Water, soil and food laboratories distil samples before testing them for phenol, cyanide, ammonia nitrogen or sulfur dioxide. By hand, one person watches every flask and catches the right amount. These laboratories need a six-channel automatic distillation apparatus for the bench. It heats six samples independently, condenses the vapour, collects each distillate and stops by itself at the set quantity.

A sample must be changed without tools and without taking off a hose. If the power fails, no flask may be left sealed. A boil-over or burst hose must not wet live parts. Routine service is done with the instrument standing on its feet. Waste runs by hose to a ventilated can below the bench top.

The maker sells laboratory instruments from a catalogue. Its trade is folded sheet metal and turned parts. No moulds or press tools can be made for this product, and assembly is by hand.

| Need | Target or limit |
|---|---|
| Yearly volume | 100 |
| Each sample; each distillate | up to 250 ml; up to 200 ml |
| Load at each receiving place | 600 g |
| Distillate rate per channel | at least 5 ml/min |
| Collected quantity | within 2 g of setting |
| Supply | 220 V, 50 Hz, 2,600 W at most |
| Cooling water | 5 to 20 °C, up to 7 bar, at most 5 l/min |
| Width x depth, without hoses and cord | 1,000 x 650 mm |
| Height in use; during a sample change | 900 mm; 1,000 mm |
| Mass, dry | 55 kg |
| Touchable metal near the heat | 65 °C at most |
| Laboratory's glass joints | ISO 383, 24/29 and 14/23 |
| Outside hose unions | G1/2 |

**Design reasoning**

## What six boiling samples ask for

Boiling off 5 ml/min takes 5 x 2,257 / 60 = 188 W per channel before losses. A 400 W heater leaves margin, and six draw 2,400 W. The 24 V side takes at most 2.1 A, or 50 W, so even with its losses the total stays under 2,520 W, inside the limit.

A 250 ml sample needs room to foam, so it boils in a 500 ml flask. A 250 ml receiver takes the distillate.

Other loads are a 7 N condenser with its water, 600 g on each receiving place, and a careless 30 N pull at the top of a condenser support.

## One row, falling from back to front

| Choice | Taken | Alternative, and why it loses |
|---|---|---|
| Layout | one row of six | Two rows of three: one station runs from y = 83 to 488, so two need about 810 mm of depth against 650 |
| Heat | six separate ceramic bowls | One hot plate: a finished channel cannot stop alone |
| End point | weighing the receiver | Timing: the rate changes with each flask's contact |
| Distillate valve | pinched silicone tube | Solenoid valve with wetted parts: distillate touches its seat and spring |
| Sample change | condenser raised by hand | Lowering heaters: each must drop at least 29 mm of joint plus 38 mm of bowl and collar, with moving mains leads |

The heaters' drip collars are 134 mm across. A pitch of 138 mm leaves 4 mm between them and gives a cabinet 900 mm wide. The condenser's outlet is at 550 mm, the valve's upper tube at 361.5 and the receiver's mouth at 174, so distillate runs down without a pump.

## Heat under the flask, a cool guard round it

The bowl's bore is 91 mm for an 89 mm flask, which stands 20 mm deep in it. At 400 °C I estimate 285 W into a flask whose floor is flat within 0.3 mm, and 6.5 ml/min after losses. At 0.5 mm out of flat it falls to about 5.

Fibre insulation fills the space between bowl and stainless cup. The bowl ends 16 mm below the guard's underside. A glazed collar covers its rim and sheds what falls on it outside the cup. Boil-over that runs down the flask enters the bowl through the 1 mm gap, so the hot glaze has to be tested with cold water. Each bowl has a thermocouple and a separate manual-reset cut-out.

## Stopping at the right gram

Each pan stands on a 2 kg beam load cell. With 600 g and a 60 g pan the cell works at a third of its rating. A set screw limits overload, but the beam moves only about 0.03 mm, so the screw must be set under load.

The pan has 6 mm of air to its well, and its stem 5 mm to the gutter's collar. The gutter lies between the wells and the cells and drains spills to the rear.

The pinch valve holds two 3 x 5 mm tubes: receiver and vent. Its bar moves 3.4 mm. A 5 mm tube squeezed by 3 would leave 2 mm, exactly its two walls, and close with no squeeze to spare; 3.4 leaves 1.6 mm and squeezes the walls themselves by a fifth. One bar serves both tubes, so both cannot be shut together. At rest the spring shuts the receiver and opens the vent. The stroke takes 3.4 / 60 = 0.06 s, during which under 0.01 ml arrives.

The solenoid is rated at 8 N, with a peak of 12 N. Closing force and tightness with the chosen silicone tube have to be measured. Squeezing the walls may take a stronger solenoid.

## Changing a flask under a hosed condenser

The operator lifts the condenser 100 mm, swings a forked rest under its glass bead, and parks it 85 mm up. The flask rises 46 mm, which leaves 10 mm under the parked cone, and comes forward over the valve.

Each condenser has its own folded tower. The 20 mm gap between towers passes the 8 mm water hose. A 30 N pull acts 278 mm above the shoulder: 8.3 N m on a section modulus of about 270 mm³ gives 31 MPa, low for 2.5 mm 5052 sheet. The tower's own bending moves the top about 1 mm; flexing of the sheet that holds it adds to this.

## Water above, mains below

At 4 l/min, 2.2 kW warms the water by 2,200 / (0.067 x 4,186) = 8 K. The inlet valve limits flow, and a reducer brings tap pressure to 0.5 bar before the glass. The hose between them is braided, for 10 bar.

A stainless tray separates the cooling and vent hoses and the heaters from the mains bay and controller. Leads rise through a 17 mm gap in front of it, are tied under a sloping rail, and dip into drip loops above its rim. They do not pass through its floor. One wet hose does run below the tray: the gutter's waste hose, 25 mm above the bench, between mains bay and controller. A trough under it and its joints lets any leak out on to the bench, through six slots that go on through the base. Should the hose slip off, the gutter's 8 mm drain passes at most about 2.7 l/min. With 5 mm of water over it, one slot passes 0.6 x 312 mm² x 0.31 m/s = 3.5 l/min. The water and vent ports sit over a drip edge.

The cord feeds a 16 A leakage breaker, filter, contactor, then six fuses and solid-state relays. Each heater draws 400 / 220 = 1.8 A. Two 80 mm fans on the left draw air in through the right side and the rear louvres.

## Pieces the shop can make a hundred times

| Pieces | Material | Process and what it asks |
|---|---|---|
| Cabinet, base, covers, plinth, band | DC01, 1 to 1.5 mm | laser or punch, fold, powder coat; pressed nuts where sheet is too thin to tap |
| Spill tray, gutter, hose trough, guard, drip plate | 304, 1 to 1.5 mm | laser, fold where needed; welded corners on tray, gutter and trough |
| Heater cups | 304, 0.8 mm | spun; round, with a generous corner |
| Towers, shelves, valve rail, electrical plate | 5052, 2 to 2.5 mm | laser, fold where needed |
| Cell rail and spacers | S235, 3 mm | laser; rail folded and tapped; zinc |
| Wells and pans | acetal | turned |
| Stoppers | PTFE | turned cone and knurled head |
| Rests; manifolds | PP | cut and milled; sawn, drilled and tapped |
| Screen housing | PA12 | printed and painted, so no mould |

Glass, heaters, collar rings, cells, valves, screen, fans, water fittings and electrical units are bought.

## Building it and reaching it later

1. Fit hose trough, electrics and controller to the base, lower the welded cabinet over it and screw it from below.
2. Pass fans, scales and gutter through the 846 x 122 mm deck opening. Fit pans, then close it with the drip plate and wells.
3. Fit valves, heaters, guard and towers. Tie up the leads and slide in the tray from behind.
4. Close the rear covers, then fit tubes and glass.

Eight screws free the drip plate and its wells. With the pans, the waste hose and their own fixings off, the gutter and cell rail lift out. The tray slides out to the rear once the rear covers, its hoses and its leads are off. Separating cabinet from base still means tipping the instrument.

The service kit needs a setting plate for the overload stops: 1.5 mm steel like the base, with the same eight studs and key holes, on legs that leave room for the key. It isn't in the model yet.

## Check against the brief

| Target | Verdict |
|---|---|
| 100 a year, no moulds or press tools | met for the shop's pieces by the processes above; the heaters' supplier must confirm that bowl, collar and insulation need no new mould |
| 250 ml sample, 200 ml distillate | met: 500 and 250 ml vessels |
| 600 g per receiving place | met: 2 kg cells |
| 5 ml/min | to be tested; 6.5 estimated, no margin at 0.5 mm flask flatness, so flasks must be ordered flat within 0.3 mm |
| Within 2 g | to be tested; the valve's tightness and drops clinging in the tube matter more than its closing time |
| 220 V, 2,600 W | met at rated power: under 2,520 W; the order must hold each heater to (2,600 - 60) / 6 = 423 W |
| Cooling water | flow met at 4 l/min; reducer takes 8 bar, the inlet valve's pressure rating is to be confirmed; condensing at 20 °C to be tested |
| 1,000 x 650 mm | met: 900 x 583 mm, screen to cord gland |
| 900 and 1,000 mm high | met: 784 and 884 mm |
| 55 kg | to be weighed; 46 to 50 kg estimated |
| 65 °C metal | to be tested; guard estimated at 55 to 60 °C without the collar rings |
| Glass joints | met: flask sockets 24/29 and 14/23, condenser cone 24/29 |
| Outside hose unions G1/2 | met at four ports and at the tray's drain |
| Waste by hose to a can below the bench top | met: vent, tray and gutter leave 220, 156 and 25 mm above the bench |
| Change without tools or hose removal | met: all is moved by hand, and the hoses have loops for the 100 mm lift |
| Vented at power loss | to be tested: the valve's spring takes the bar 3.4 mm off the vent tube, which must reopen after a whole run pinched |
| Live parts dry | not yet met, and to be tested with water, hot bowls included: a trough slot passes 3.5 l/min against 2.7 from the gutter, and the tray's drain at most 9.6 against 4 from a burst hose. A condenser hose that bursts forward can send those 4 to the gutter, so its drain, waste hose and port must be widened; two trough slots then share a leak |
| Routine service on its feet | partly met: scales, fans, heaters, valves and tray come out; resetting an overload stop in place needs a key from below, so stops are to be set with the rail out, on the setting plate still to be drawn |

An 8 mm bore in the tray's drain would pass at most about 2.7 l/min: 0.9 m/s through 50 mm². A burst hose can deliver 4, so the tray's 4 litres would only buy time for the flow monitor to shut the inlet. The monitor cannot see a burst between its meter and the outlet port. The drain therefore has a 15 mm bore, at most 0.9 m/s through 177 mm² or 9.6 l/min, and a G1/2 union, with a nut welded on behind the free thread to take a second spanner; its flow with the hose on has to be tested.

The glazed collar round each flask stays hot, and bare it would be within reach. An insulating ring of glazed calcium silicate, glued to the guard, covers it. The raised flask passes 46 - 38 = 8 mm above the collar, so the ring ends 6 mm above it. The ring leaves 1 mm of air over the collar but roofs the gap between collar and guard, so both ring and guard have to be tested for temperature. With the flask out, the hot bowl lies open: a hot-surface sign, ISO 7010 W017, has to go on the band in front of each flask; the model lacks these signs. Taking a condenser right out needs about 1,065 mm of height.

Every point still open in the table holds up the release, and three tests come first: the valves' closing force and tightness, the temperatures of rings and guard, and water on tray, drain and trough.

design.py (build123d, millimetres) builds the pieces and their assembly, and ends with product, the parts list, where each made piece names the folder of its shop programs. Its other words: bodies: what moves as one, the first standing still; joins: how the copies of a body hold; joints: a tree, each at 0 in the pose drawn; after: joints that move first; holds_by: the pair that keeps a setting, or hand, or load; lifts_off: kept on by its weight, or free to be pulled out; loose: taken away before the rest moves; stops: copies that meet at the end of a range; cables: drawn only; order: each copy with the way it comes from, and how far; show: about six seconds of the product at work; in_place: wound, tied or threaded where it sits; carries: the load of its use; yearly: how many are made in a year; spec: the ratings, loads, sizes and flows of such a product; drives: what moves each axis; tools: tool points with their payload. Part 1 of 4:

FILE: design.py
"""Six-channel automatic distillation apparatus."""

import math

from build123d import *


UP, DOWN, LEFT, RIGHT, FORE, AFT = (0, 0, 1), (0, 0, -1), (-1, 0, 0), (1, 0, 0), (0, -1, 0), (0, 1, 0)

# Stations
PITCH = 138
STATIONS = [PITCH * (k - 2.5) for k in range(6)]
STILL_Y, VALVE_Y, WELL_Y = 390, 278, 172

# Cabinet: the front lip lies at y = 0, heights are above the bench
WIDTH, DEPTH, SHEET = 900, 530, 1.2
HALF, INNER = WIDTH / 2, WIDTH / 2 - SHEET
SKIRT_Z, LIP_Z, DECK_Z, TOP_Z, SHOULDER_Z = 6, 38.5, 121, 280, 401
DECK_Y, WALL_Y, SHOULDER_Y = DECK_Z - LIP_Z, 260, 488
LAP_Z, REAR_LIP_Z, RETURN = 108, 383, 20
VENT_YS, VENT_Z, VENT_RINGS, VENT_SLOT, VENT_BRIDGE = (131, 225), 64, (10.5, 20, 29.5), 4, 3.5
POCKET_Y, POCKET_Z, POCKET_W, POCKET_H = 450.5, 90, 51, 95
POCKET_DEPTH, POCKET_EAR, POCKET_STUDS, POCKET_EARTH_Z = 26, 18, 59, 120
SHELL_SCREWS = [(s * (HALF - 12), y) for s in (-1, 1) for y in (30, 180, 340, 500)]
SHELL_EARTH = (340, 140)

# Holes for screws, pressed-in fasteners and grommets
M3_FREE, M4_FREE, M5_FREE = 3.4, 4.5, 5.5
CLINCH_HOLE, M3_STANDOFF, M4_STANDOFF, STUD_D = 5.4, 4.2, 7.1, 4
STUD_FLANGE, STUD_FREE, STUD_L, KEY_HOLE = 0.8, 6.5, 10, 11.5
GROMMET_HOLE, GROMMET_BORE, GROMMET_LIP, SMALL_GROMMET_HOLE, WASHER_T, CLAMP_GAP = 12, 8, 1.5, 8, 0.5, 1

# Base and rear covers
BASE_T, BASE_HALF, BASE_LIP_Z, BASE_BACK_Z = 1.5, 447, 24, 64
BASE_Z = SKIRT_Z - BASE_T
FEET = [(s * x, y) for s in (-1, 1) for x, y in ((415, 45), (105, 245), (415, 490))]
PORT_Z, GLAND_X = 34, -385
BASE_EARTH = (-85, 310)
COVER_T, COVER_HALF, COVER_SCREW_X = 1, 446, HALF - 12
COVER_ZS, UPPER_COVER_ZS, COVER_EARTH, UPPER_COVER_EARTH = (50, 178), (252, 398), (-45, 120), (-412, 300)
COVER_LOW = [(x, 57) for x in (-280, 40, 280)]
COVER_HIGH = [(x, 390) for x in (-280, 0, 280)]
COVER_ENDS, TRAY_SCREWS, UPPER_COVER_ENDS = ([(s * COVER_SCREW_X, z) for s in (-1, 1)] for z in (160, 215, 272))
COVER_SIDES = sorted(COVER_ENDS + TRAY_SCREWS + UPPER_COVER_ENDS)
COVER_SCREWS, UPPER_COVER_SCREWS = COVER_LOW + COVER_ENDS, COVER_HIGH + UPPER_COVER_ENDS
GRILLE_SLOT, GRILLE_PITCH, GRILLE = (38, 5), (44, 9), ((0, 335), (17, 8))
LOUVRE, LOUVRE_PITCH, LOUVRE_FIELDS = (60, 10, 5), (70, 15), [((s * 245, 116), (5, 6)) for s in (-1, 1)]

# Lower deck
RIM_W, RIM_H = 15, 20
RIM_WALL, RIM_STUD_XS, RIM_STUD_IN = 1.5, (-390, -138, 138, 390), 2
RIM_YS = (DECK_Y + RIM_W / 2, WALL_Y - RIM_W / 2)
DRIP_Y, DRIP_SIZE = sum(RIM_YS) / 2, (WIDTH - 2 * RIM_W - 2, WALL_Y - DECK_Y - 2 * RIM_W - 2)
DRIP_T, DRIP_Z, DECK_OPENING = 1.5, DECK_Z + 1, (846, 122)
DRIP_SCREWS = [(x * PITCH, DRIP_Y + s * 67) for x in (-3, -1, 1, 3) for s in (-1, 1)]
DECK_DRAINS, DECK_DRAIN_D = [(x * PITCH, WELL_Y + 35) for x in (-2, -1, 1, 2)], 8
WELL_D, WELL_BORE, WELL_TOP = 120, 94, 146.5
WELL_SKIRT, WELL_FOOT, WELL_HOLE, WELL_LEAD_IN = 100, 50, 101, 1
WELL_Z = DRIP_Z + DRIP_T
WELL_SCREWS = [(55 * math.cos(math.radians(a)), 55 * math.sin(math.radians(a))) for a in (30, 150, 270)]
WELL_TAP_DEPTH, WELL_DRILL_DEPTH = 10, 13

# Weighing
RAIL_T, RAIL_TOP, RAIL_W, RAIL_SPAN, RAIL_X0, RAIL_X1 = 3, 27, 46, 88, -370, 420
RAIL_STUDS = [(x, WELL_Y + s * 36) for x in (-355, -110, 160, 405) for s in (-1, 1)]
CELL_L, CELL_W, CELL_HOLES, CELL_REACH, CELL_SPACER = 80, 12.7, 15, 55, 3  # beam cell 80 x 12.7 x 12.7
CELL_TRAVEL = 0.03  # each overload stop is set under load and locked, so that its cell's reading levels off at 2 to 2.4 kg
CELL_Z = RAIL_TOP + CELL_SPACER
PAN_Z = CELL_Z + CELL_W
PAN_D, PAN_SEAT, PAN_BOSS, PAN_BOSS_H, PAN_FLOOR, PAN_RIM, PAN_SINK = 82, 73, 25, 13.3, 19.3, 3, 9.4
PAN_H = PAN_FLOOR + PAN_RIM
RECEIVER_Z = PAN_Z + PAN_FLOOR
GUTTER_L, GUTTER_W, GUTTER_H, GUTTER_T, GUTTER_Z = 810, 116, 15, 1, 45
COLLAR_D, COLLAR_WALL, COLLAR_H = 38, 1.5, 7
GUTTER_POSTS = [(x + PITCH / 2, WELL_Y + 13 * (-1) ** k) for k, x in enumerate(STATIONS[:-1])]
POST_D, POST_BORE, POST_H = 8, 5, 30
DRAIN_D, DRAIN_DROP, DRAIN_REACH, GUTTER_DRAIN = 10, 21, 30, (PITCH, WELL_Y + 30)
WASTE_Z = GUTTER_Z + GUTTER_T - DRAIN_DROP
TROUGH_W, TROUGH_L, TROUGH_H, TROUGH_T, TROUGH_Y, TROUGH_SLOT = 20, 320, 7, 1, 360.5, (8, 40)
TROUGH_SLOTS = [(GUTTER_DRAIN[0], TROUGH_Y + 52 * (k - 2.5)) for k in range(6)]

# Screen
POD_W, POD_OUT, POD_PROUD, POD_EDGE = 182, 27.5, 28, 2
POD_WALL, POD_SCREWS, SCREEN_SCREWS, SCREEN_EAR = 3, [(s * 83, v) for s in (-1, 1) for v in (-40, 48)], [(s * 83, v) for s in (-1, 1) for v in (-20, 22)], 10
SCREEN_BODY, GASKET_T, GASKET_GAP = (155, 106), 1.5, 1
BEZEL, SCREEN_GLASS, SCREEN_PICTURE = (160, 110), (148, 99), (128, 74)
SLOPE_UP = Vector(0, -1, 1).normalized()
POD_TOP = Vector(0, DECK_Y, DECK_Z) + SLOPE_UP * POD_PROUD
POD_NOSE = Vector(0, -POD_OUT, POD_TOP.Z - POD_TOP.Y - POD_OUT)
POD_FACE = Plane((POD_TOP + POD_NOSE) / 2, x_dir=RIGHT, z_dir=SLOPE_UP)
SLOPE = POD_FACE.offset(-POD_PROUD)
SCREEN_LEAD = (40, 20)

# Upper deck
BAND_D, BAND_H = 40, 65
BAND_LAP, BAND_SCREWS = 16, [(x * PITCH, 337) for x in (-3, -1, 1, 3)]
PLINTH_L, PLINTH_H = 868, 21
PLINTH_GAP = 1.5  # its rear flange stays out of the shoulder's inside bend
PLINTH_D = SHOULDER_Y - PLINTH_GAP - WALL_Y - BAND_D
PLINTH_Y, PLINTH_Z = WALL_Y + BAND_D + PLINTH_D / 2, TOP_Z + PLINTH_H
GUARD_L, GUARD_D, GUARD_H, GUARD_T, GUARD_HOLE = 854, 152, 32, 1, 104
GUARD_Z = PLINTH_Z + GUARD_H
GUARD_SLOT, GUARD_SLOT_PITCH, GUARD_ROWS = (30, 4.5), 46, (-7.5, -16.5)
COLLAR_RING_D, COLLAR_RING_BORE, COLLAR_RING_H, COLLAR_RING_STEP = 116, 92, 7, 2
PLINTH_POSTS = [(x * PITCH, STILL_Y + s * 60) for x in (-3, -1, 1, 3) for s in (-1, 1)]
GUARD_POSTS = [(x * PITCH, STILL_Y + s * 60) for x in (-2, 0, 2) for s in (-1, 1)]
GUARD_EARTH, VENT_HOLES = (-2 * PITCH, STILL_Y - 30), [(x + PITCH / 2, STILL_Y + 38) for x in STATIONS]

# Pinch valves
VALVE_HEAD, VALVE_H, VALVE_NC, VALVE_NO, TUBE_D = 22, 86, 79.5, 70.5, 5
VALVE_COIL, VALVE_COIL_H, VALVE_SCREWS, VALVE_LEAD, VALVE_STROKE, TUBE_BORE, TUBE_L = 25, 60, 8.5, 7, 3.4, 3, 38
VALVE_RAIL, VALVE_RAIL_T, VALVE_SLOT, VALVE_RAIL_SCREWS = (730, 30), 2, (25, 9), [(x * PITCH, VALVE_Y) for x in (-2, 0, 2)]
VALVE_Z = TOP_Z + VALVE_RAIL_T
FORK_D, FORK_BORE, FORK_BARB = 6, 2.2, 7
FORK_Y = VALVE_Y + (TUBE_L + FORK_D) / 2

# Glass: ground joints to ISO 383, 24/29 at the centre and 14/23 at the side
FLASK_D, FLASK_TOP, FLASK_LIP = 89, 393, 427
FLASK_Z, FLASK_HEEL, GLASS = 296, 12, 2
JOINT, SIDE_JOINT = (24, 21.1, 29), (14.5, 12.2, 23)
SIDE_X, SIDE_TILT, SIDE_NECK = 34, 15, 31
CONDENSER_D, CONDENSER_TOP, CONDENSER_HEEL, STEM_D, STEM_TOP = 62, 784, 524, 21, 505
NIPPLE_D, NIPPLE_TIP, SPOUT_TIP, WATER_IN_Z, WATER_OUT_Z, SPOUT_Z = 7, 51, 55, 541, 752, 550
CHAMBER_D, CHAMBER_FOOT, RISER_D, SPOUT_END, SPOUT_D, SPOUT_BORE, OLIVE_D = 46, 518, 16, 10, 4.5, 2.8, 8.4
BEAD_D, BEAD_Z, BEAD_H = 31, FLASK_LIP + 3, 4
RECEIVER_NECK, RECEIVER_TOP = 19, 174
RECEIVER_D, RECEIVER_HEEL, RECEIVER_BELLY = 84, 10, 36
STOPPER_NECK, STOPPER_HEAD, STOPPER_TOP, STOPPER_EDGE = 3, 18, 9, 0.5
STOPPER_WIDE = SIDE_JOINT[0] + STOPPER_NECK / 10

# Towers
TOWER_W, TOWER_T, TOWER_FLANGE, FLANGE_CORNER, TOWER_TOP, TOWER_FRONT = 118, 2.5, 14, 4, 679, 338
TOWER_Z = PLINTH_Z + 1
TOWER_SCREW_X, TOWER_SCREW_Z = 23, 361
SHELF_W, SHELF_T, SHELF_Z, SHELF_FRONT = 112.6, 2, 509, 357
SHELF_TAB, SHELF_HOLE, TOWER_HOLE, TOWER_NOTCH, PAD_T = (96, 16), 54, 65, 10, 3
TOWER_TAB, TAB_PLAY, STEM_PAD_D, STEM_PAD_BORE = (7, 6), 0.5, 64, 50
NOTCH_PAD_Z = TOWER_TOP - TOWER_T - PAD_T
ANGLE_X, ANGLE_W, ANGLE_UP, ANGLE_AFT, ANGLE_SCREW = 14, 40, 24, 26, 17

# Condenser rests: seat and tail each stop on the tower's back
REST_ARM, REST_TAIL, REST_T, REST_SEAT, REST_W, REST_TIP, REST_FORK, REST_CUP, REST_CUP_DEPTH = 64, 33, 4, 42, 20, 12, JOINT[0] + 1, BEAD_D + 1, 1.5
REST_BEARING, REST_SPACER, PIVOT_D, PIVOT_L, PIVOT_PLAY = 67, 3.5, 6, 10, 0.3  # shoulder screw ISO 7379
REST_SPRING = PIVOT_L - REST_SPACER - REST_T
REST_PIVOT = (REST_ARM * math.cos(math.radians(REST_BEARING)), REST_ARM * math.sin(math.radians(REST_BEARING)))
REST_ROOM, REST_Z = SHOULDER_Y - TOWER_T - STILL_Y - REST_PIVOT[1], SHELF_Z + REST_SPACER
REST_STOWED = 180 - math.degrees(math.asin((REST_ROOM - REST_SEAT / 2) / REST_ARM))
REST_SWING = round(180 + REST_BEARING - REST_STOWED, 1)
REST_TAIL_ANGLE = math.degrees(math.asin((REST_ROOM - REST_TIP / 2) / REST_TAIL)) - REST_SWING - REST_STOWED

# A condenser is lifted until its strap meets the notch pad; its side arms and their hoses are then 20 short of the tower's top, however it is turned
CONDENSER_LIFT, STRAP_W, STRAP_T = 100, 6, 3
CONDENSER_PARK, STRAP_Z = REST_Z + REST_T - REST_CUP_DEPTH - BEAD_Z, NOTCH_PAD_Z - CONDENSER_LIFT - STRAP_W

# Heaters
BOWL_D, BOWL_BORE, BOWL_FLOOR, BOWL_FEET, BOWL_TOP, BOWL_STUD_Y, BOWL_BOSS_X, BOWL_BOSS_D = 100, 91, 10, 36, 316, 32, 30, 12
BRIM_D, BRIM_T, BRIM_SKIRT, BRIM_TOP = 134, 8, (2, 4), GUARD_Z + 1
PROBE_D, PROBE_L, PROBE_X, PROBE_Y, PROBE_PLAY, PROBE_NOTCH, PROBE_WAY = 4, 60, 16, -25, 0.1, (3, 13), 10
PROBE_HOLES = [(s * PROBE_X, PROBE_Y - 8) for s in (-1, 1)]
CUP_D, CUP_T, CUP_R, CUP_TOP, CUP_EARTH = 128, 0.8, 5, BOWL_TOP - 1, (BOWL_BOSS_X, 0)
CUP_HOLE, HEATER_WINDOW = 142, (844, 88)
BOWL_Z = FLASK_Z - BOWL_FLOOR - BOWL_FEET
CUP_Z = BOWL_Z - CUP_T
PROBE_Z = BOWL_Z + BOWL_FEET + PROBE_D / 2
BOWL_BOSSES = [(0, -BOWL_STUD_Y), (0, BOWL_STUD_Y), (-BOWL_BOSS_X, 0), (BOWL_BOSS_X, 0)]
CUP_HOLES = [*zip(BOWL_BOSSES, (M4_FREE, M4_FREE, 11)), *[(point, 6.6) for point in [(0, 0), *PROBE_HOLES]]]
HANGER_D, HANGER_T, HANGER_REACH, HANGER_EAR, HANGER_ANGLES = 135, 1.5, 82, 14, (50, 230, 130, 310)
HANGER_SCREWS = [(HANGER_REACH * math.cos(math.radians(a)), HANGER_REACH * math.sin(math.radians(a))) for a in HANGER_ANGLES[:2]]

# Spill tray: the floor of the wet storey, under heaters and hoses and over all that is live
TRAY_T, TRAY_HALF, TRAY_Y, TRAY_Z, TRAY_H, TRAY_BACK_H = 1, 427, 280, 180, 20, 70
TRAY_DRAIN, TRAY_EARTH, DRAIN_NOTCH = (40, 515), (-204, 487), (34, 40)  # the notch passes a hose's union nut
TRAY_DRAIN_D, TRAY_DRAIN_DROP, TRAY_DRAIN_REACH = 17, 25, 40
RUNNER_Y, RUNNER_L, RUNNER_W, RUNNER_H = 385, 220, 40, 18
TRIM_T, TRIM_H = 1.5, 8
EAVE_REACH, EAVE_ZS = 20, (176, 187, 200)

# Lead rail: the leads rise along the step's wall, are tied under its slope, and dip to their lowest 10 above the tray's rim
GAP_Y, LOOP_Y, LOOP_Z, LEAD_SLOPE = WALL_Y + 6, 335, TRAY_Z + TRAY_H + 14, math.tan(math.radians(20))
CREST_Z = LOOP_Z + (LOOP_Y - GAP_Y) * LEAD_SLOPE
LEDGE_L, LEDGE_REACH, LEDGE_LAP, LEDGE_Z = 850, 45, 20, CREST_Z + 4.5
TIE_SLOT, TIE_PITCH, TIE_COUNT, TIE_AT = (8, 3), PITCH / 6, 35, 36

# Controller board, upright behind the rear cover
BOARD_L, BOARD_W, BOARD_T, BOARD_X, BOARD_Z, BOARD_LIFT = 240, 88, 1.6, 285, 112, 12
BRACKET_Y, BRACKET_L, BRACKET_T, BRACKET_TOP, BRACKET_FOOT, BRACKET_FLANGE, BRACKET_WINDOW, BRACKET_WINDOW_Z = 462, 270, 2.5, 159, 30, 20, (240, 38), 45
BRACKET_STUDS = [(BOARD_X + x, BRACKET_Y - 20) for x in (-110, 0, 110)]
BOARD_Y = BRACKET_Y - BRACKET_T + BOARD_LIFT
BOARD_HOLES = [(x, y) for x in (-115, 115) for y in (-39, 39)] + [(x, y) for x in (-36, 36) for y in (-18, 26)]
CHANNEL_XS = [36 * (k - 2.5) for k in range(6)]
OUTPUT_PLUGS = ["cabinet fan 1", "cabinet fan 2", "contactor", *[f"{name} {k}" for k in range(1, 7) for name in ("relay", "valve")], "flow", "coolant", "water valve"]
PLUGS = {name: (10.6 * (k - 9.5), -38) for k, name in enumerate(OUTPUT_PLUGS)} | {"supply": (-113, -20), "screen": (113, -18)}
PLUGS |= {f"{name} {k}": (x + shift, 38) for k, x in enumerate(CHANNEL_XS, 1) for name, shift in (("cell", -8), ("probe", 8))}

# Mains bay
PLATE_T, PLATE_LIFT, PLATE_X0, PLATE_X1, PLATE_Y0, PLATE_Y1, PLATE_LIP = 2, 12, -425, -110, 268, 512, 20
PLATE_Z = BASE_Z + PLATE_LIFT + PLATE_T
PLATE_POSTS = [(-410, 375), (-410, 465), (-360, 500), (-180, 500), (-180, 372)]
SINK_X, SINK_Y, SINK_L, SINK_W, SINK_H, SINK_TOP, SINK_SPAN, SINK_FOOT = -270, 316, 290, 64, 25, 6, 88, 3
SINK_SCREWS = [(x, y) for x in (-120, 120) for y in (-38.5, 38.5)]
RELAY_XS, RELAY_HOLES, RELAY_H = [48 * (k - 2.5) for k in range(6)], 47.6, 23
RELAY_SCREWS = [(x, s * RELAY_HOLES / 2) for x in RELAY_XS for s in (-1, 1)]
DIN_X, DIN_Y, DIN_L, DIN_SCREWS, DIN_H = -228, 432, 224, (-95, 95), 7.5  # top-hat rail EN 60715, 35 x 7.5
FILTER_X, CONTACTOR_X, FUSE_XS, NEUTRAL_X, EARTH_X, SUPPLY_X = -312, -270, [-246 + 9 * k for k in range(6)], -181, -162, -137
BREAKER_NOSE, BREAKER_SCREWS, BREAKER_DEPTH = (36, 45), 33, 50
BREAKER_X = -INNER + POCKET_DEPTH
BUSBAR_Y, EARTH_WAYS, EARTH_PITCH, MAINS_PLUG = 28, 16, 6.5, (-240, 592, 17)
EARTH_L = EARTH_PITCH * (EARTH_WAYS + 1)
CUT_OUT_XS, CUT_OUT_Z, CUT_OUT_DEPTH, CUT_OUT_TABS, CUT_OUT_BUSH = [36 * (k - 2.5) for k in range(6)], 30, 42, 8, (10, 1)

# Fans and water circuit
FAN_SIZE, FAN_DEPTH, FAN_HOLES = 80, 25, 71.5  # 80 mm fan
FAN_X, FAN_STUD_L, FLOW_BODY = STUD_FLANGE - INNER, 35, 40
G8, G4, G2 = (9.728, 0.907), (13.157, 1.337), (20.955, 1.814)  # pipe threads G1/8, G1/4 and G1/2 to ISO 228
MANIFOLD_X, VENT_MANIFOLD_X, MANIFOLD_Z, MANIFOLD_L, MANIFOLD_W, MANIFOLD_H = 120, -300, 200, 140, 20, 35
MANIFOLD_BORE, MANIFOLD_BORE_Z, MANIFOLD_BORE_L, MANIFOLD_INLET, MANIFOLD_BOLTS, MANIFOLD_BOLT_Z = 11.8, 20, 126, 20, (-55, 55), 7
MANIFOLD_PORTS, MANIFOLD_PORT_D, MANIFOLD_TAPS = [20 * (k - 2.5) for k in range(6)], 8.8, {"plug": 11, "port": 9, "inlet": 12}
SUPPLY_Y, RETURN_Y, GALLERY_Z = DEPTH - 1.5 * MANIFOLD_W, DEPTH - MANIFOLD_W / 2, MANIFOLD_Z + MANIFOLD_BORE_Z
MANIFOLD_FIXINGS = [(middle + x, MANIFOLD_Z + MANIFOLD_BOLT_Z) for middle in (MANIFOLD_X, VENT_MANIFOLD_X) for x in MANIFOLD_BOLTS]
INLET_X, OUTLET_X, VENT_PORT_X, PORT_HOLE, PORT_BARB, WATER_STROKE = 320, -80, -140, 21.5, 32, 2
PORT_NUT_H, PORT_THREAD = 6, 15  # each port ends in free thread G1/2 B to ISO 228 and a flat face, for a hose's union nut and washer
PORT_L = TRAY_T + PORT_NUT_H + PORT_THREAD
RISERS = [(x - 20, 500) for x in STATIONS] + [(x + 56, 515) for x in STATIONS]
BASE_STUDS = RAIL_STUDS + BRACKET_STUDS + [BASE_EARTH]


# ---------------------------------------------------------------- features

def level(z):
    return Plane.XY.offset(z)


def across(x):
    return Plane.YZ.offset(x)


def facing(y):
    return Plane.XZ.offset(-y)


def at(x, y, z, way=UP):
    """A place whose z axis points the given way."""
    return Location(Plane((x, y, z), x_dir=AFT if way in (LEFT, RIGHT) else RIGHT, z_dir=way))


def section(plane, points, t):
    """The section of a folded sheet: one face runs through the points, the metal lies to its right, the inside radius is t."""
    face = [Vector(p) for p in points]
    ways = [(b - a).normalized() for a, b in zip(face, face[1:])]
    rights = [Vector(w.Y, -w.X) for w in ways]
    back = [p + (m + n) * (t / (1 + m.dot(n))) for p, m, n in zip(face, rights[:1] + rights, rights + rights[-1:])]
    radii = [2 * t if a.cross(b).Z < 0 else t for a, b in zip(ways, ways[1:])]
    with BuildSketch(plane) as sketch:
        with BuildLine():
            FilletPolyline(*face, radius=radii)
            FilletPolyline(*back, radius=[3 * t - r for r in radii])
            Line(face[0], back[0])
            Line(face[-1], back[-1])
        make_face()
    return sketch.sketch


def fold(plane, points, t, length):
    """A folded strip, centred on the plane."""
    extrude(section(plane, points, t), amount=length / 2, both=True)


def rounds(plane, points, d):
    with BuildSketch(plane) as sketch:
        with Locations(*points):
            Circle(d / 2)
    return sketch.sketch


def boss(plane, points, d, height):
    extrude(rounds(plane, points, d), amount=height)


def bore(plane, points, d, depth):
    """Holes that go in from the plane, along its normal if depth is positive."""
    extrude(rounds(plane, points, d), amount=depth, mode=Mode.SUBTRACT)


def pierce(plane, points, d):
    """Holes through the sheet that has one face on the plane."""
    extrude(rounds(plane, points, d), amount=3.1, both=True, mode=Mode.SUBTRACT)


def window(plane, points, size, r):
    """Rounded openings through the sheet that has one face on the plane."""
    with BuildSketch(plane) as sketch:
        with Locations(*points):
            SlotOverall(*size) if 2 * r == size[1] else RectangleRounded(*size, r)
    extrude(sketch.sketch, amount=3.1, both=True, mode=Mode.SUBTRACT)


def block(xs, ys, zs, mode=Mode.ADD):
    with Locations((sum(xs) / 2, sum(ys) / 2, sum(zs) / 2)):
        Box(*(abs(b - a) for a, b in (xs, ys, zs)), mode=mode)


def profile(points, plane=Plane.XZ):
    """An outline through (u, v) or (u, v, corner radius)."""
    with BuildSketch(plane) as sketch:
        with BuildLine():
            Polyline(*[p[:2] for p in points], close=True)
        make_face()
        for u, v, radius in (p for p in points if len(p) == 3):
            fillet(sketch.vertices().sort_by_distance((u, v, 0))[0], radius)
    return sketch.sketch


def turn(points, mode=Mode.ADD):
    revolve(profile(points), axis=Axis.Z, mode=mode)


def hexagon(flats, z0, z1, mode=Mode.ADD):
    with BuildSketch(level(z0)) as sketch:
        RegularPolygon(flats / 2, 6, major_radius=False)
    extrude(sketch.sketch, amount=z1 - z0, mode=mode)


def lid(length, depth, height, t):
    """A sheet with its top at z = 0 and four flanges folded down; the long ones lap the ends at the corners."""
    x, y = length / 2, depth / 2
    fold(across(0), [(-y, -height), (-y, 0), (y, 0), (y, -height)], t, length - 4 * t)
    fold(facing(0), [(-x, -height), (-x, 0), (x, 0), (x, -height)], t, depth - 4 * t)
    for s in (-1, 1):
        block((-x, x), (s * y, s * (y - t)), (-height, -2.5 * t))
        block((s * x, s * (x - t)), (-y + t + 0.2, y - t - 0.2), (-height, -2.5 * t))


def round_flange_corners(part, y, z):
    """The front corners of two hanging flanges."""
    fillet([e for e in part.edges().filter_by(Axis.X) if abs(e.center().Y - y) < 0.01 and abs(e.center().Z - z) < 0.01], FLANGE_CORNER)


def row(y, offsets=(0,)):
    """Points at each station."""
    return [(x + dx, y) for x in STATIONS for dx in offsets]


def heater_window(plane, y):
    """One scalloped opening for the six heaters; its painted edge stays 7 from their cups."""
    with BuildSketch(plane) as sketch:
        with Locations((0, y)):
            RectangleRounded(*HEATER_WINDOW, 6)
        with Locations(*row(y)):
            Circle(CUP_HOLE / 2)
    extrude(sketch.sketch, amount=-SHEET, mode=Mode.SUBTRACT)


WELL_FIXINGS = [(x + dx, WELL_Y + dy) for x in STATIONS for dx, dy in WELL_SCREWS]
HEATER_FIXINGS = [(x + dx, STILL_Y + dy) for x in STATIONS for dx, dy in HANGER_SCREWS]
RAIL_TAPS = row(0) + [(x, y - WELL_Y) for x, y in GUTTER_POSTS]
RIM_STUDS = [(x, y + s * RIM_STUD_IN) for y, s in zip(RIM_YS, (1, -1)) for x in RIM_STUD_XS]
CELL_FIXINGS = (CELL_REACH - CELL_HOLES / 2, CELL_REACH + CELL_HOLES / 2)
ANGLE_SCREWS = row(SHOULDER_Y + ANGLE_SCREW, [ANGLE_X])
TOWER_SCREWS = row(TOWER_SCREW_Z, (-TOWER_SCREW_X, TOWER_SCREW_X))
VALVE_FIXINGS = row(VALVE_Y, (-VALVE_SCREWS, VALVE_SCREWS))
FAN_STUDS = [(y + a * FAN_HOLES / 2, VENT_Z + b * FAN_HOLES / 2) for y in VENT_YS for a in (-1, 1) for b in (-1, 1)]
POCKET_FIXINGS = [(POCKET_Y, POCKET_Z + s * POCKET_STUDS) for s in (-1, 1)]


# ---------------------------------------------------------------- cabinet

def side_panel():
    """A stepped side with its outer face at x = 0 and its flanges toward +x."""
    bend = 2 * SHEET
    low, rear = SKIRT_Z + bend, DEPTH - bend
    with BuildPart() as side:
        extrude(profile([(0, low), (rear, low), (rear, REAR_LIP_Z - 1), (rear - 1, REAR_LIP_Z - 1), (rear - 1, REAR_LIP_Z + 0.5), (DEPTH, REAR_LIP_Z + 0.5),
                         (DEPTH, SHOULDER_Z, bend), (SHOULDER_Y, SHOULDER_Z, bend), (SHOULDER_Y, TOP_Z, SHEET), (WALL_Y, TOP_Z, bend), (WALL_Y, DECK_Z),
                         (DECK_Y, DECK_Z, bend), (0, LIP_Z, bend)], Plane.YZ), amount=SHEET, dir=RIGHT)
        fold(facing(DEPTH / 2), [(RETURN, SKIRT_Z), (0, SKIRT_Z), (0, low + 1)], SHEET, DEPTH - 2 * bend - 1)
        fold(level((REAR_LIP_Z + low) / 2), [(0, rear - 1), (0, DEPTH), (RETURN, DEPTH)], SHEET, REAR_LIP_Z - low - 2)
        with BuildSketch(Plane.YZ) as vents:
            with Locations(*[(y, VENT_Z) for y in VENT_YS]):
                Circle(VENT_SLOT / 2)
                for r in VENT_RINGS:
                    gap = math.degrees(math.asin((VENT_BRIDGE + VENT_SLOT) / 2 / r))
                    with PolarLocations(0, 4):
                        SlotArc(Edge.make_circle(r, start_angle=gap, end_angle=90 - gap), VENT_SLOT)
        extrude(vents.sketch, amount=SHEET, both=True, mode=Mode.SUBTRACT)
        pierce(level(SKIRT_Z), [(HALF + x, y) for x, y in SHELL_SCREWS if x < 0], CLINCH_HOLE)
        pierce(facing(DEPTH), [(HALF + x, z) for x, z in COVER_SIDES if x < 0], CLINCH_HOLE)
    return side.part


def make_left_side():
    with BuildPart() as side:
        add(side_panel())
        with BuildSketch(Plane.YZ):
            with Locations((POCKET_Y, POCKET_Z)):
                RectangleRounded(POCKET_W, POCKET_H, 3)
        extrude(amount=SHEET, mode=Mode.SUBTRACT)
    return side.part


def make_right_side():
    # Its vents let in the air that the cabinet fans draw
    with BuildPart() as side:
        add(side_panel())
        mirror(about=Plane.YZ, mode=Mode.REPLACE)
    return side.part


def make_apron():
    with BuildPart() as apron:
        fold(across(0), [(0, SKIRT_Z), (0, LIP_Z), (DECK_Y, DECK_Z), (WALL_Y, DECK_Z), (WALL_Y, LAP_Z)], SHEET, 2 * INNER)
        # With the drip plate off, gutter, scales and fans lift out through this opening, and a key reaches the screen housing's screws
        window(level(DECK_Z), [(0, DRIP_Y)], DECK_OPENING, 3)
        pierce(level(DECK_Z), DRIP_SCREWS, CLINCH_HOLE)
        pierce(level(DECK_Z), RIM_STUDS, STUD_FREE)
        pierce(SLOPE, POD_SCREWS, M4_FREE)
        pierce(SLOPE, [SCREEN_LEAD], GROMMET_HOLE)
    return apron.part


def make_step():
    with BuildPart() as step:
        fold(across(0), [(WALL_Y, LAP_Z), (WALL_Y, TOP_Z), (SHOULDER_Y, TOP_Z), (SHOULDER_Y, SHOULDER_Z), (DEPTH, SHOULDER_Z), (DEPTH, REAR_LIP_Z)], SHEET, 2 * INNER)
        heater_window(level(TOP_Z), STILL_Y)
        window(level(TOP_Z), row(VALVE_Y), VALVE_SLOT, VALVE_SLOT[1] / 2)
        pierce(level(TOP_Z), PLINTH_POSTS, M4_FREE)
        pierce(level(TOP_Z), VALVE_RAIL_SCREWS, CLINCH_HOLE)
        pierce(facing(SHOULDER_Y), TOWER_SCREWS, CLINCH_HOLE)
        pierce(level(SHOULDER_Z), RISERS, GROMMET_HOLE)
        pierce(level(SHOULDER_Z), ANGLE_SCREWS, CLINCH_HOLE)
        pierce(facing(DEPTH), COVER_HIGH, CLINCH_HOLE)
    return step.part


def make_base():
    front = SHEET + 0.3
    with BuildPart() as base:
        fold(across(0), [(DEPTH, BASE_BACK_Z), (DEPTH, BASE_Z), (front, BASE_Z), (front, BASE_LIP_Z)], BASE_T, WIDTH - 2 * RETURN - 4)
        block((-BASE_HALF, BASE_HALF), (front + 2 * BASE_T, DEPTH - 2 * BASE_T), (BASE_Z, SKIRT_Z))
        floor = level(BASE_Z)
        pierce(floor, FEET, 9)
        pierce(floor, SHELL_SCREWS, M5_FREE)
        pierce(floor, BASE_STUDS, STUD_D)
        pierce(floor, PLATE_POSTS, M4_STANDOFF)
        pierce(floor, row(WELL_Y, (0, *CELL_FIXINGS)), KEY_HOLE)  # for the keys to the overload stops and the cells' screws
        window(floor, TROUGH_SLOTS, (TROUGH_SLOT[0] + 2, TROUGH_SLOT[1] + 2), 4)
        pierce(facing(DEPTH), COVER_LOW, CLINCH_HOLE)
        pierce(facing(DEPTH), [(GLAND_X, PORT_Z)], 16.5)
        pierce(facing(DEPTH), [(GUTTER_DRAIN[0], WASTE_Z)], PORT_HOLE)
        pierce(facing(DEPTH), [(x, CUT_OUT_Z) for x in CUT_OUT_XS], CUT_OUT_BUSH[0] + 0.5)
    return base.part


def cover_outline(zs, screws):
    with BuildSketch() as outline:
        with Locations((0, sum(zs) / 2)):
            Rectangle(2 * COVER_HALF, zs[1] - zs[0])
        with Locations(*screws):
            Circle(M5_FREE / 2, mode=Mode.SUBTRACT)
    return outline.sketch


def louvre_hood():
    """It stands on z = 0 and is open toward -y."""
    x, y, high = LOUVRE[0] / 2, LOUVRE[1] / 2, LOUVRE[2]
    with BuildPart() as hood:
        extrude(profile([(-y, 0), (y, 0), (-y, high)], Plane.YZ), amount=x, both=True)
        extrude(profile([(-x, 0), (x, 0), (x - high, high), (high - x, high)]), amount=y, both=True, mode=Mode.INTERSECT)
    return hood.part


REAR_COVER_HOLES, REAR_COVER_NOTCH = [(-x, z) for x, z in COVER_SCREWS], (-TRAY_DRAIN[0], *DRAIN_NOTCH)


def make_rear_cover():
    """As seen from behind, its inner face on z = 0."""
    # It opens the mains bay and the board with all hoses left on; its louvres shed water, and the notch passes the spill tray's drain
    hood = louvre_hood()
    with BuildPart() as cover:
        extrude(cover_outline(COVER_ZS, REAR_COVER_HOLES), amount=COVER_T)
        with Locations((REAR_COVER_NOTCH[0], COVER_ZS[1] - DRAIN_NOTCH[1] / 2)):
            Box(*DRAIN_NOTCH, 4 * COVER_T, mode=Mode.SUBTRACT)
        for z, mode in ((COVER_T, Mode.ADD), (0, Mode.SUBTRACT)):
            for middle, count in LOUVRE_FIELDS:
                with Locations((*middle, z)), GridLocations(*LOUVRE_PITCH, *count):
                    add(hood, mode=mode)
    return cover.part


def make_upper_rear_cover():
    # It opens the wet storey, and its slots let the heaters' warmth out
    with BuildPart() as cover:
        extrude(cover_outline(UPPER_COVER_ZS, UPPER_COVER_SCREWS), amount=COVER_T)
        with BuildSketch():
            with Locations(GRILLE[0]), GridLocations(*GRILLE_PITCH, *GRILLE[1]):
                SlotOverall(*GRILLE_SLOT)
        extrude(amount=COVER_T, mode=Mode.SUBTRACT)
    return cover.part


LEDGE_SLOPE = Plane((0, 0, 0), x_dir=RIGHT, z_dir=(0, LEAD_SLOPE, 1))


def make_lead_rail():
    # It roofs the gap in front of the spill tray, and ties through its slots hold the leads up under it
    with BuildPart() as rail:
        fold(across(0), [(LEDGE_REACH, -LEDGE_REACH * LEAD_SLOPE), (0, 0), (0, LEDGE_LAP)], SHEET, LEDGE_L)
        window(LEDGE_SLOPE, [(TIE_PITCH * (k - (TIE_COUNT - 1) / 2), TIE_AT) for k in range(TIE_COUNT)], TIE_SLOT, TIE_SLOT[1] / 2)
    return rail.part


def make_tray_runner():
    # An angle on each side panel, on which the spill tray slides in
    with BuildPart() as runner:
        fold(facing(0), [(0, -RUNNER_H), (0, 0), (RUNNER_W, 0)], SHEET, RUNNER_L)
    return runner.part


def make_spill_tray():
    # Its floor has no hole but the drain, and its four corners are welded tight; these seams are not drawn
    x, t, back = TRAY_HALF, TRAY_T, DEPTH + TRAY_T
    with BuildPart() as tray:
        fold(across(0), [(back, TRAY_BACK_H), (back, 0), (TRAY_Y, 0), (TRAY_Y, TRAY_H)], t, 2 * x - 4 * t)
        fold(facing((TRAY_Y + back) / 2), [(x, TRAY_H), (x, 0), (-x, 0), (-x, TRAY_H)], t, back - TRAY_Y - 4 * t)
        block((-x, x), (TRAY_Y, TRAY_Y + t), (2.5 * t, TRAY_H))
        block((-COVER_HALF, COVER_HALF), (DEPTH, back), (2.5 * t, TRAY_BACK_H))
        for s in (-1, 1):
            block((s * x, s * (x - t)), (TRAY_Y + t + 0.2, DEPTH - 0.2), (2.5 * t, TRAY_H))
        pierce(level(0), [TRAY_DRAIN], TRAY_DRAIN_D)
        pierce(facing(back), [(u, GALLERY_Z - TRAY_Z) for u in (INLET_X, OUTLET_X, VENT_PORT_X)], PORT_HOLE)
        pierce(facing(back), [(u, z - TRAY_Z) for u, z in TRAY_SCREWS + MANIFOLD_FIXINGS], M5_FREE)
    return tray.part


def make_drip_edge():
    # Spot welded to the tray's rear wall on a bead of sealer, it roofs the rear cover's top: a drip from the ports falls clear of louvres and cut-outs
    tip, knee, top = EAVE_ZS
    with BuildPart() as edge:
        fold(across(0), [(EAVE_REACH, tip - knee), (0, 0), (0, top - knee)], TRAY_T, WIDTH - 2 * RETURN)
        fillet(edge.edges().filter_by(lambda e: abs(e.length - TRAY_T) < 0.01).group_by(Axis.Y)[-1], FLANGE_CORNER)
    return edge.part


def make_edge_trim():
    """It sits astride the tray's front rim, whose top is z = 0."""
    x, y = TRAY_HALF - 2 * TRAY_T, TRAY_T / 2
    with BuildPart() as trim:
        extrude(profile([(-y - TRIM_T, TRIM_T - TRIM_H), (-y, TRIM_T - TRIM_H), (-y, 0), (y, 0), (y, TRIM_T - TRIM_H), (y + TRIM_T, TRIM_T - TRIM_H),
                         (y + TRIM_T, TRIM_T, TRIM_T), (-y - TRIM_T, TRIM_T, TRIM_T)], Plane.YZ), amount=x, both=True)
    return trim.part


def make_switch_pocket():
    """Its floor lies at z = 0 and its mouth toward -z; x is its width."""
    x, y, t = POCKET_W / 2 + SHEET, POCKET_H / 2 + SHEET, SHEET
    with BuildPart() as pocket:
        fold(across(0), [(-y - POCKET_EAR, t - POCKET_DEPTH), (-y, t - POCKET_DEPTH), (-y, 0), (y, 0), (y, t - POCKET_DEPTH), (y + POCKET_EAR, t - POCKET_DEPTH)], t, 2 * x - 4 * t)
        fold(facing(0), [(-x, -POCKET_DEPTH), (-x, 0), (x, 0), (x, -POCKET_DEPTH)], t, 2 * y - 4 * t)
        block((-BREAKER_NOSE[0] / 2 - 0.3, BREAKER_NOSE[0] / 2 + 0.3), (-BREAKER_NOSE[1] / 2 - 0.3, BREAKER_NOSE[1] / 2 + 0.3), (-t, 0), Mode.SUBTRACT)
        pierce(level(0), [(0, -BREAKER_SCREWS), (0, BREAKER_SCREWS)], M3_FREE)
        pierce(level(-POCKET_DEPTH), [(0, -POCKET_STUDS), (0, POCKET_STUDS)], STUD_FREE)
    return pocket.part


# ---------------------------------------------------------------- lower deck

def rim_rail(length):
    """A mitred length of rectangular tube, with its outer face toward -y."""
    with BuildPart() as rail:
        with BuildSketch(Plane.YZ):
            RectangleRounded(RIM_W, RIM_H, RIM_WALL)
            Rectangle(RIM_W - 2 * RIM_WALL, RIM_H - 2 * RIM_WALL, mode=Mode.SUBTRACT)
        extrude(amount=length / 2, both=True)
        for s in (-1, 1):
            split(bisect_by=Plane((s * (length - RIM_W) / 2, 0, 0), z_dir=(-s, -1, 0)))
    return rail.part


def make_long_rim():
    return rim_rail(WIDTH)


def make_short_rim():
    return rim_rail(WALL_Y - DECK_Y)


def drip_outline():
    """What fills the rim, with the holes for its screws."""
    with BuildSketch() as outline:
        RectangleRounded(*DRIP_SIZE, 2)
        with Locations(*[(x, y - DRIP_Y) for x, y in DRIP_SCREWS]):
            Circle(M5_FREE / 2, mode=Mode.SUBTRACT)
    return outline.sketch


def make_drip_plate():
    # It lifts off with its six wells
    with BuildPart() as plate:
        extrude(drip_outline(), amount=DRIP_T)
        pierce(level(0), row(WELL_Y - DRIP_Y), WELL_HOLE)
        pierce(level(0), [(x, y - DRIP_Y) for x, y in WELL_FIXINGS], M3_FREE)
        pierce(level(0), [(x, y - DRIP_Y) for x, y in DECK_DRAINS], DECK_DRAIN_D)  # spills on the deck fall into the gutter
    return plate.part


def make_deck_gasket():
    # Closed-cell foam, squeezed by a third, keeps spills out of the deck's opening
    with BuildPart() as gasket:
        extrude(drip_outline(), amount=GASKET_T)
        window(level(0), [(0, 0)], DECK_OPENING, 3)
    return gasket.part


def make_well():
    top, foot, r = WELL_TOP - WELL_Z, WELL_FOOT - WELL_Z, WELL_BORE / 2
    with BuildPart() as well:
        turn([(r, foot + WELL_LEAD_IN), (r + WELL_LEAD_IN, foot), (WELL_SKIRT / 2 - 0.5, foot), (WELL_SKIRT / 2, foot + 0.5), (WELL_SKIRT / 2, 0), (WELL_D / 2, 0), (WELL_D / 2, top, 1), (r, top, 1)])
        bore(level(0), WELL_SCREWS, 3, WELL_TAP_DEPTH)
        bore(level(0), WELL_SCREWS, 2.5, WELL_DRILL_DEPTH)
    return well.part


def make_pan():
    # It roofs the gutter's collar and has 6 of air to the well; its screws are bedded in sealant
    with BuildPart() as pan:
        turn([(0, 0), (PAN_BOSS / 2, 0), (PAN_BOSS / 2, PAN_BOSS_H), (PAN_D / 2, PAN_BOSS_H), (PAN_D / 2, PAN_H), (PAN_SEAT / 2 + PAN_RIM, PAN_H),
              (PAN_SEAT / 2, PAN_FLOOR), (0, PAN_FLOOR)])
        with Locations(*[(s * CELL_HOLES / 2, 0, PAN_FLOOR) for s in (-1, 1)]):
            CounterSinkHole(M4_FREE / 2, PAN_SINK / 2, PAN_FLOOR, 90)
    return pan.part


def make_gutter():
    # A drained trough under the six wells and over the load cells; it is screwed down from above through five tubes that are welded in tight
    # Its four corners are welded tight; these seams are not drawn
    with BuildPart() as gutter:
        lid(GUTTER_L, GUTTER_W, GUTTER_H, GUTTER_T)
        mirror(about=Plane.XY, mode=Mode.REPLACE)
        pierce(level(0), row(0), COLLAR_D - 2 * COLLAR_WALL)
        pierce(level(0), [(GUTTER_DRAIN[0], GUTTER_DRAIN[1] - WELL_Y)], DRAIN_D)
        pierce(level(0), [(x, y - WELL_Y) for x, y in GUTTER_POSTS], POST_D + 0.2)
    return gutter.part


def make_gutter_collar():
    # It stands round a pan's stem, 5 clear of it
    return ring(COLLAR_D, COLLAR_D - 2 * COLLAR_WALL, COLLAR_H)


def make_hose_trough():
    # Bedded in sealant on the base, it lets a leak of the gutter's waste hose out through slots in both
    # Its four corners are welded tight; these seams are not drawn
    with BuildPart() as trough:
        lid(TROUGH_W, TROUGH_L, TROUGH_H, TROUGH_T)
        mirror(about=Plane.XY, mode=Mode.REPLACE)
        window(level(0), [(0, y - TROUGH_Y) for _, y in TROUGH_SLOTS], TROUGH_SLOT, 3)
    return trough.part


def make_cell_rail():
    high, y = RAIL_TOP - SKIRT_Z, RAIL_W / 2
    with BuildPart() as rail:
        fold(across((RAIL_X0 + RAIL_X1) / 2), [(-RAIL_SPAN / 2, RAIL_T), (-y, RAIL_T), (-y, high), (y, high), (y, RAIL_T), (RAIL_SPAN / 2, RAIL_T)], RAIL_T, RAIL_X1 - RAIL_X0)
        pierce(level(high), row(0, CELL_FIXINGS), M5_FREE)
        pierce(level(high), RAIL_TAPS, 4)
        pierce(level(0), [(x, v - WELL_Y) for x, v in RAIL_STUDS], M5_FREE)
        # A notch in the rear foot lets the rail lift out past the hose trough
        block((GUTTER_DRAIN[0] - TROUGH_W / 2 - 2, GUTTER_DRAIN[0] + TROUGH_W / 2 + 2), (y + RAIL_T + 1, RAIL_SPAN / 2), (0, RAIL_T), Mode.SUBTRACT)
    return rail.part


def make_cell_spacer():
    with BuildPart() as spacer:
        with BuildSketch():
            RectangleRounded(CELL_HOLES + 12, 14, 2)
        extrude(amount=CELL_SPACER)
        pierce(level(0), [(-CELL_HOLES / 2, 0), (CELL_HOLES / 2, 0)], M5_FREE)
    return spacer.part


def load_cell(keep):
    """The beam, parted at its first flexure into the fixed end and the live end."""
    middle = CELL_REACH / 2
    with BuildPart() as cell:
        block((middle - CELL_L / 2, middle + CELL_L / 2), (-CELL_W / 2, CELL_W / 2), (0, CELL_W))
        bore(facing(CELL_W / 2), [(middle - 4.5, CELL_W / 2), (middle + 4.5, CELL_W / 2)], 10.5, CELL_W)
        bore(level(0), [(-CELL_HOLES / 2, 0), (CELL_HOLES / 2, 0)], 4, CELL_W)
        bore(level(0), [(x, 0) for x in CELL_FIXINGS], 5, CELL_W)
        split(bisect_by=across(middle - 4.5), keep=keep)
    return cell.part


def make_load_cell():
    return load_cell(Keep.TOP)


def make_load_cell_live_end():
    return load_cell(Keep.BOTTOM)


def make_screen_housing():
    w, lean = POD_WALL, POD_WALL * math.sqrt(2)
    outer = [(0, SKIRT_Z), (0, LIP_Z), (DECK_Y, DECK_Z), (POD_TOP.Y, POD_TOP.Z), (POD_NOSE.Y, POD_NOSE.Z), (-POD_OUT, SKIRT_Z)]
    room = [(DECK_Y, SKIRT_Z + w), (DECK_Y, DECK_Z - lean), (POD_TOP.Y, POD_TOP.Z - lean), (POD_NOSE.Y + w, POD_NOSE.Z + w - lean), (w - POD_OUT, SKIRT_Z + w)]
    with BuildPart() as pod:
        extrude(profile(outer, Plane.YZ), amount=POD_W / 2, both=True)
        ends = [e for e in pod.edges().filter_by(Axis.X, reverse=True) if e.center().Z > SKIRT_Z + 1 and e.center().Y < -1 or abs(POD_FACE.to_local_coords(e.center()).Z) < 0.01]
        chamfer(ends, POD_EDGE)
        extrude(profile(room, Plane.YZ), amount=POD_W / 2 - w, both=True, mode=Mode.SUBTRACT)
        with BuildSketch(POD_FACE):
            RectangleRounded(*BEZEL, 2)
        extrude(amount=-0.8, mode=Mode.SUBTRACT)
        with BuildSketch(POD_FACE):
            Rectangle(*SCREEN_GLASS)
        extrude(amount=-w, mode=Mode.SUBTRACT)
        for points, depth in ((POD_SCREWS, POD_PROUD), (SCREEN_SCREWS, SCREEN_EAR)):
            with BuildSketch(POD_FACE.offset(-w)):
                with Locations(*[(x + math.copysign(0.75, x), v) for x, v in points]):
                    RectangleRounded(10.5, 10, 2)
            extrude(amount=w - depth)
        bore(SLOPE, POD_SCREWS, 5, 9)
        bore(POD_FACE.offset(-SCREEN_EAR), SCREEN_SCREWS, 4, 6)
    return pod.part


def make_screen():
    """Glass face at z = 0."""
    ear = POD_WALL + GASKET_GAP - SCREEN_EAR
    with BuildPart() as screen:
        block(*[(-size / 2, size / 2) for size in SCREEN_BODY], (-9, 0))
        block((-60, 60), (-35, 35), (-14, -9))
        for x, v in SCREEN_SCREWS:
            block((math.copysign(70, x), x + math.copysign(4, x)), (v - 4, v + 4), (ear - 1, ear))
        pierce(level(ear), SCREEN_SCREWS, M3_FREE)
        block(*[(-size / 2, size / 2) for size in SCREEN_PICTURE], (-2, 0), Mode.SUBTRACT)
    return screen.part


def make_screen_gasket():
    # Closed-cell foam, squeezed by a third, keeps spills out
    with BuildPart() as gasket:
        with BuildSketch():
            Rectangle(*SCREEN_BODY)
            Rectangle(*SCREEN_GLASS, mode=Mode.SUBTRACT)
        extrude(amount=GASKET_T)
    return gasket.part


def make_screen_panel():
    with BuildPart() as panel:
        block(*[(-size / 2, size / 2) for size in SCREEN_PICTURE], (-2, 0))
    return panel.part


# ---------------------------------------------------------------- upper deck

def make_band():
    y, t = BAND_D / 2, SHEET
    with BuildPart() as band:
        fold(across(0), [(-y, -BAND_H), (-y, 0), (y - t, 0), (y - t, -BAND_LAP)], t, WIDTH - 4 * t)
        fold(facing(-t / 2), [(-HALF, -BAND_H), (-HALF, 0), (HALF, 0), (HALF, -BAND_H)], t, BAND_D - 5 * t)
        block((-HALF, HALF), (-y, t - y), (-BAND_H, -2.5 * t))
        for s in (-1, 1):
            block((s * HALF, s * INNER), (t + 0.2 - y, y - t), (-BAND_H, -2.5 * t))
        pierce(level(0), row(VALVE_Y - WALL_Y - BAND_D / 2), VALVE_HEAD + 1.5)
        pierce(facing(y - t), [(x, z - TOP_Z - BAND_H) for x, z in BAND_SCREWS], CLINCH_HOLE)
    return band.part


def make_band_back():
    with BuildPart() as back:
        block((-HALF, HALF), (0, BAND_H - 2 * SHEET), (0, SHEET))
        pierce(level(0), [(x, z - TOP_Z) for x, z in BAND_SCREWS], M5_FREE)
    return back.part

def make_valve_rail():
    # The six valves lift out on it once the band is off
    with BuildPart() as rail:
        with BuildSketch():
            RectangleRounded(*VALVE_RAIL, 3)
        extrude(amount=VALVE_RAIL_T)
        pierce(level(0), row(0), VALVE_LEAD)
        pierce(level(0), row(0, (-VALVE_SCREWS, VALVE_SCREWS)), M3_FREE)
        pierce(level(0), [(x, 0) for x, _ in VALVE_RAIL_SCREWS], M4_FREE)
    return rail.part


def make_plinth():
    with BuildPart() as plinth:
        lid(PLINTH_L, PLINTH_D, PLINTH_H, SHEET)
        heater_window(level(0), STILL_Y - PLINTH_Y)
        pierce(level(0), [(x, y - PLINTH_Y) for x, y in PLINTH_POSTS], M4_STANDOFF)
        pierce(level(0), [(x, y - PLINTH_Y) for x, y in HEATER_FIXINGS], CLINCH_HOLE)
        with BuildSketch():  # slots for the towers' tabs
            with Locations(*row(SHOULDER_Y - PLINTH_Y - TOWER_FLANGE + TOWER_TAB[0] / 2, [s * (TOWER_W - TOWER_T) / 2 for s in (-1, 1)])):
                Rectangle(TOWER_T + 2 * TAB_PLAY, TOWER_TAB[0] + 2 * TAB_PLAY)
        extrude(amount=-SHEET, mode=Mode.SUBTRACT)
    return plinth.part


def make_heater_guard():
    three = (-GUARD_SLOT_PITCH, 0, GUARD_SLOT_PITCH)
    with BuildPart() as guard:
        lid(GUARD_L, GUARD_D, GUARD_H, GUARD_T)
        pierce(level(0), row(0), GUARD_HOLE)
        pierce(level(0), [(x, y - STILL_Y) for x, y in GUARD_POSTS], M5_FREE)
        pierce(level(0), [(x, y - STILL_Y) for x, y in VENT_HOLES], SMALL_GROMMET_HOLE)
        with BuildSketch(Plane.YZ):
            with Locations(*[(y, z) for y in three for z in GUARD_ROWS]):
                SlotOverall(*GUARD_SLOT)
        extrude(amount=GUARD_L / 2, both=True, mode=Mode.SUBTRACT)
        with BuildSketch(facing(-GUARD_D / 2)):  # the front slots
            with Locations(*[p for z in GUARD_ROWS for p in row(z, three)]):
                SlotOverall(*GUARD_SLOT)
        extrude(amount=-GUARD_T, mode=Mode.SUBTRACT)
    return guard.part


def make_collar_ring():
    # Glued on the guard, it keeps hands off the hot collar; it is 1 clear of the collar, and 2 of the raised flask
    inside, seat, edge = COLLAR_RING_BORE / 2, GUARD_HOLE / 2, COLLAR_RING_D / 2
    return sleeve([(inside, COLLAR_RING_STEP), (seat, COLLAR_RING_STEP), (seat, 0), (edge, 0), (edge, COLLAR_RING_H, 1), (inside, COLLAR_RING_H, 1)])


def make_heater_hanger():
    # Welded round a cup, it stands on the plinth with four ears and is screwed down from above
    with BuildPart() as hanger:
        with BuildSketch():
            Circle(HANGER_D / 2)
            for angle in HANGER_ANGLES[::2]:
                SlotCenterToCenter(2 * HANGER_REACH, HANGER_EAR, rotation=angle)
            Circle(CUP_D / 2 + 0.1, mode=Mode.SUBTRACT)
        extrude(amount=HANGER_T)
        pierce(level(0), HANGER_SCREWS, M4_FREE)
    return hanger.part


def make_heater_cup():
    r, high = CUP_D / 2, CUP_TOP - CUP_Z
    with BuildPart() as cup:
        turn([(0, 0), (r, 0, CUP_R + CUP_T), (r, high), (r - CUP_T, high), (r - CUP_T, CUP_T, CUP_R), (0, CUP_T)])
        for point, d in CUP_HOLES:
            pierce(level(0), [point], d)
    return cup.part


def make_heater():
    # The element is embedded and its leads are potted. Thermocouple and cut-out bulb each lie with their whole length in a groove under its floor
    top, floor, groove = BOWL_TOP - BOWL_Z, BOWL_FEET + BOWL_FLOOR, PROBE_D + PROBE_PLAY
    with BuildPart() as bowl:
        turn([(0, BOWL_FEET), (BOWL_D / 2, BOWL_FEET, 10), (BOWL_D / 2, top), (BOWL_BORE / 2, top), (BOWL_BORE / 2, floor, FLASK_HEEL), (0, floor)])
        boss(level(0), BOWL_BOSSES, BOWL_BOSS_D, BOWL_FEET)
        boss(level(0), BOWL_BOSSES[:2], 4, -8)
        boss(level(0), BOWL_BOSSES[2:3], 10, -20)
        for x in (-PROBE_X, PROBE_X):
            for width, ys in ((groove, (PROBE_Y - PROBE_PLAY, PROBE_Y + PROBE_L + PROBE_PLAY)), (PROBE_NOTCH[0], (PROBE_Y - PROBE_NOTCH[1], PROBE_Y))):
                block((x - width / 2, x + width / 2), ys, (BOWL_FEET, BOWL_FEET + groove), Mode.SUBTRACT)
    return bowl.part


def make_heater_collar():
    # Glazed calcium silicate, cemented on the bowl's rim: it shields the guard, estimated at 55 to 60 C without the collar ring, and roofs jacket and cup, so a boil-over drips off outside them
    inside, neck, edge, top, (wall, drop) = BOWL_BORE / 2, BOWL_D / 2, BRIM_D / 2, BRIM_TOP - BOWL_TOP, BRIM_SKIRT
    with BuildPart() as collar:
        turn([(inside, 0), (edge - wall, 0), (edge - wall, -drop), (edge, -drop), (edge, BRIM_T - 1), (neck, BRIM_T), (neck, top), (inside + 1, top), (inside, top - 1)])
    return collar.part


def make_insulating_jacket():
    r, bowl, top = CUP_D / 2 - CUP_T - 0.4, BOWL_D / 2 + 0.3, BOWL_TOP - BOWL_Z
    with BuildPart() as jacket:
        turn([(0, 0), (r, 0, CUP_R + 1), (r, top), (bowl, top), (bowl, BOWL_FEET, 9), (0, BOWL_FEET)])
        bore(level(0), BOWL_BOSSES, BOWL_BOSS_D + 1, BOWL_FEET)
        bore(level(0), PROBE_HOLES, PROBE_WAY, BOWL_FEET)
    return jacket.part


def make_cut_out():
    """Panel face at z = 0. Its reset button stands outside the cabinet, and is drawn as one with it."""
    with BuildPart() as switch:
        block((-15, 15), (-14, 14), (8 - CUT_OUT_DEPTH, 0))
        boss(level(0), [(0, 0)], CUT_OUT_BUSH[0], 9)
        boss(level(0), [(0, 0)], 5, 13)
        for x in (-CUT_OUT_TABS, CUT_OUT_TABS):
            block((x - 0.4, x + 0.4), (-3.15, 3.15), (-CUT_OUT_DEPTH, 0))
    return switch.part


PINCH_BAR = (VALVE_NO + TUBE_D / 2, VALVE_NC - TUBE_D / 2 + VALVE_STROKE)
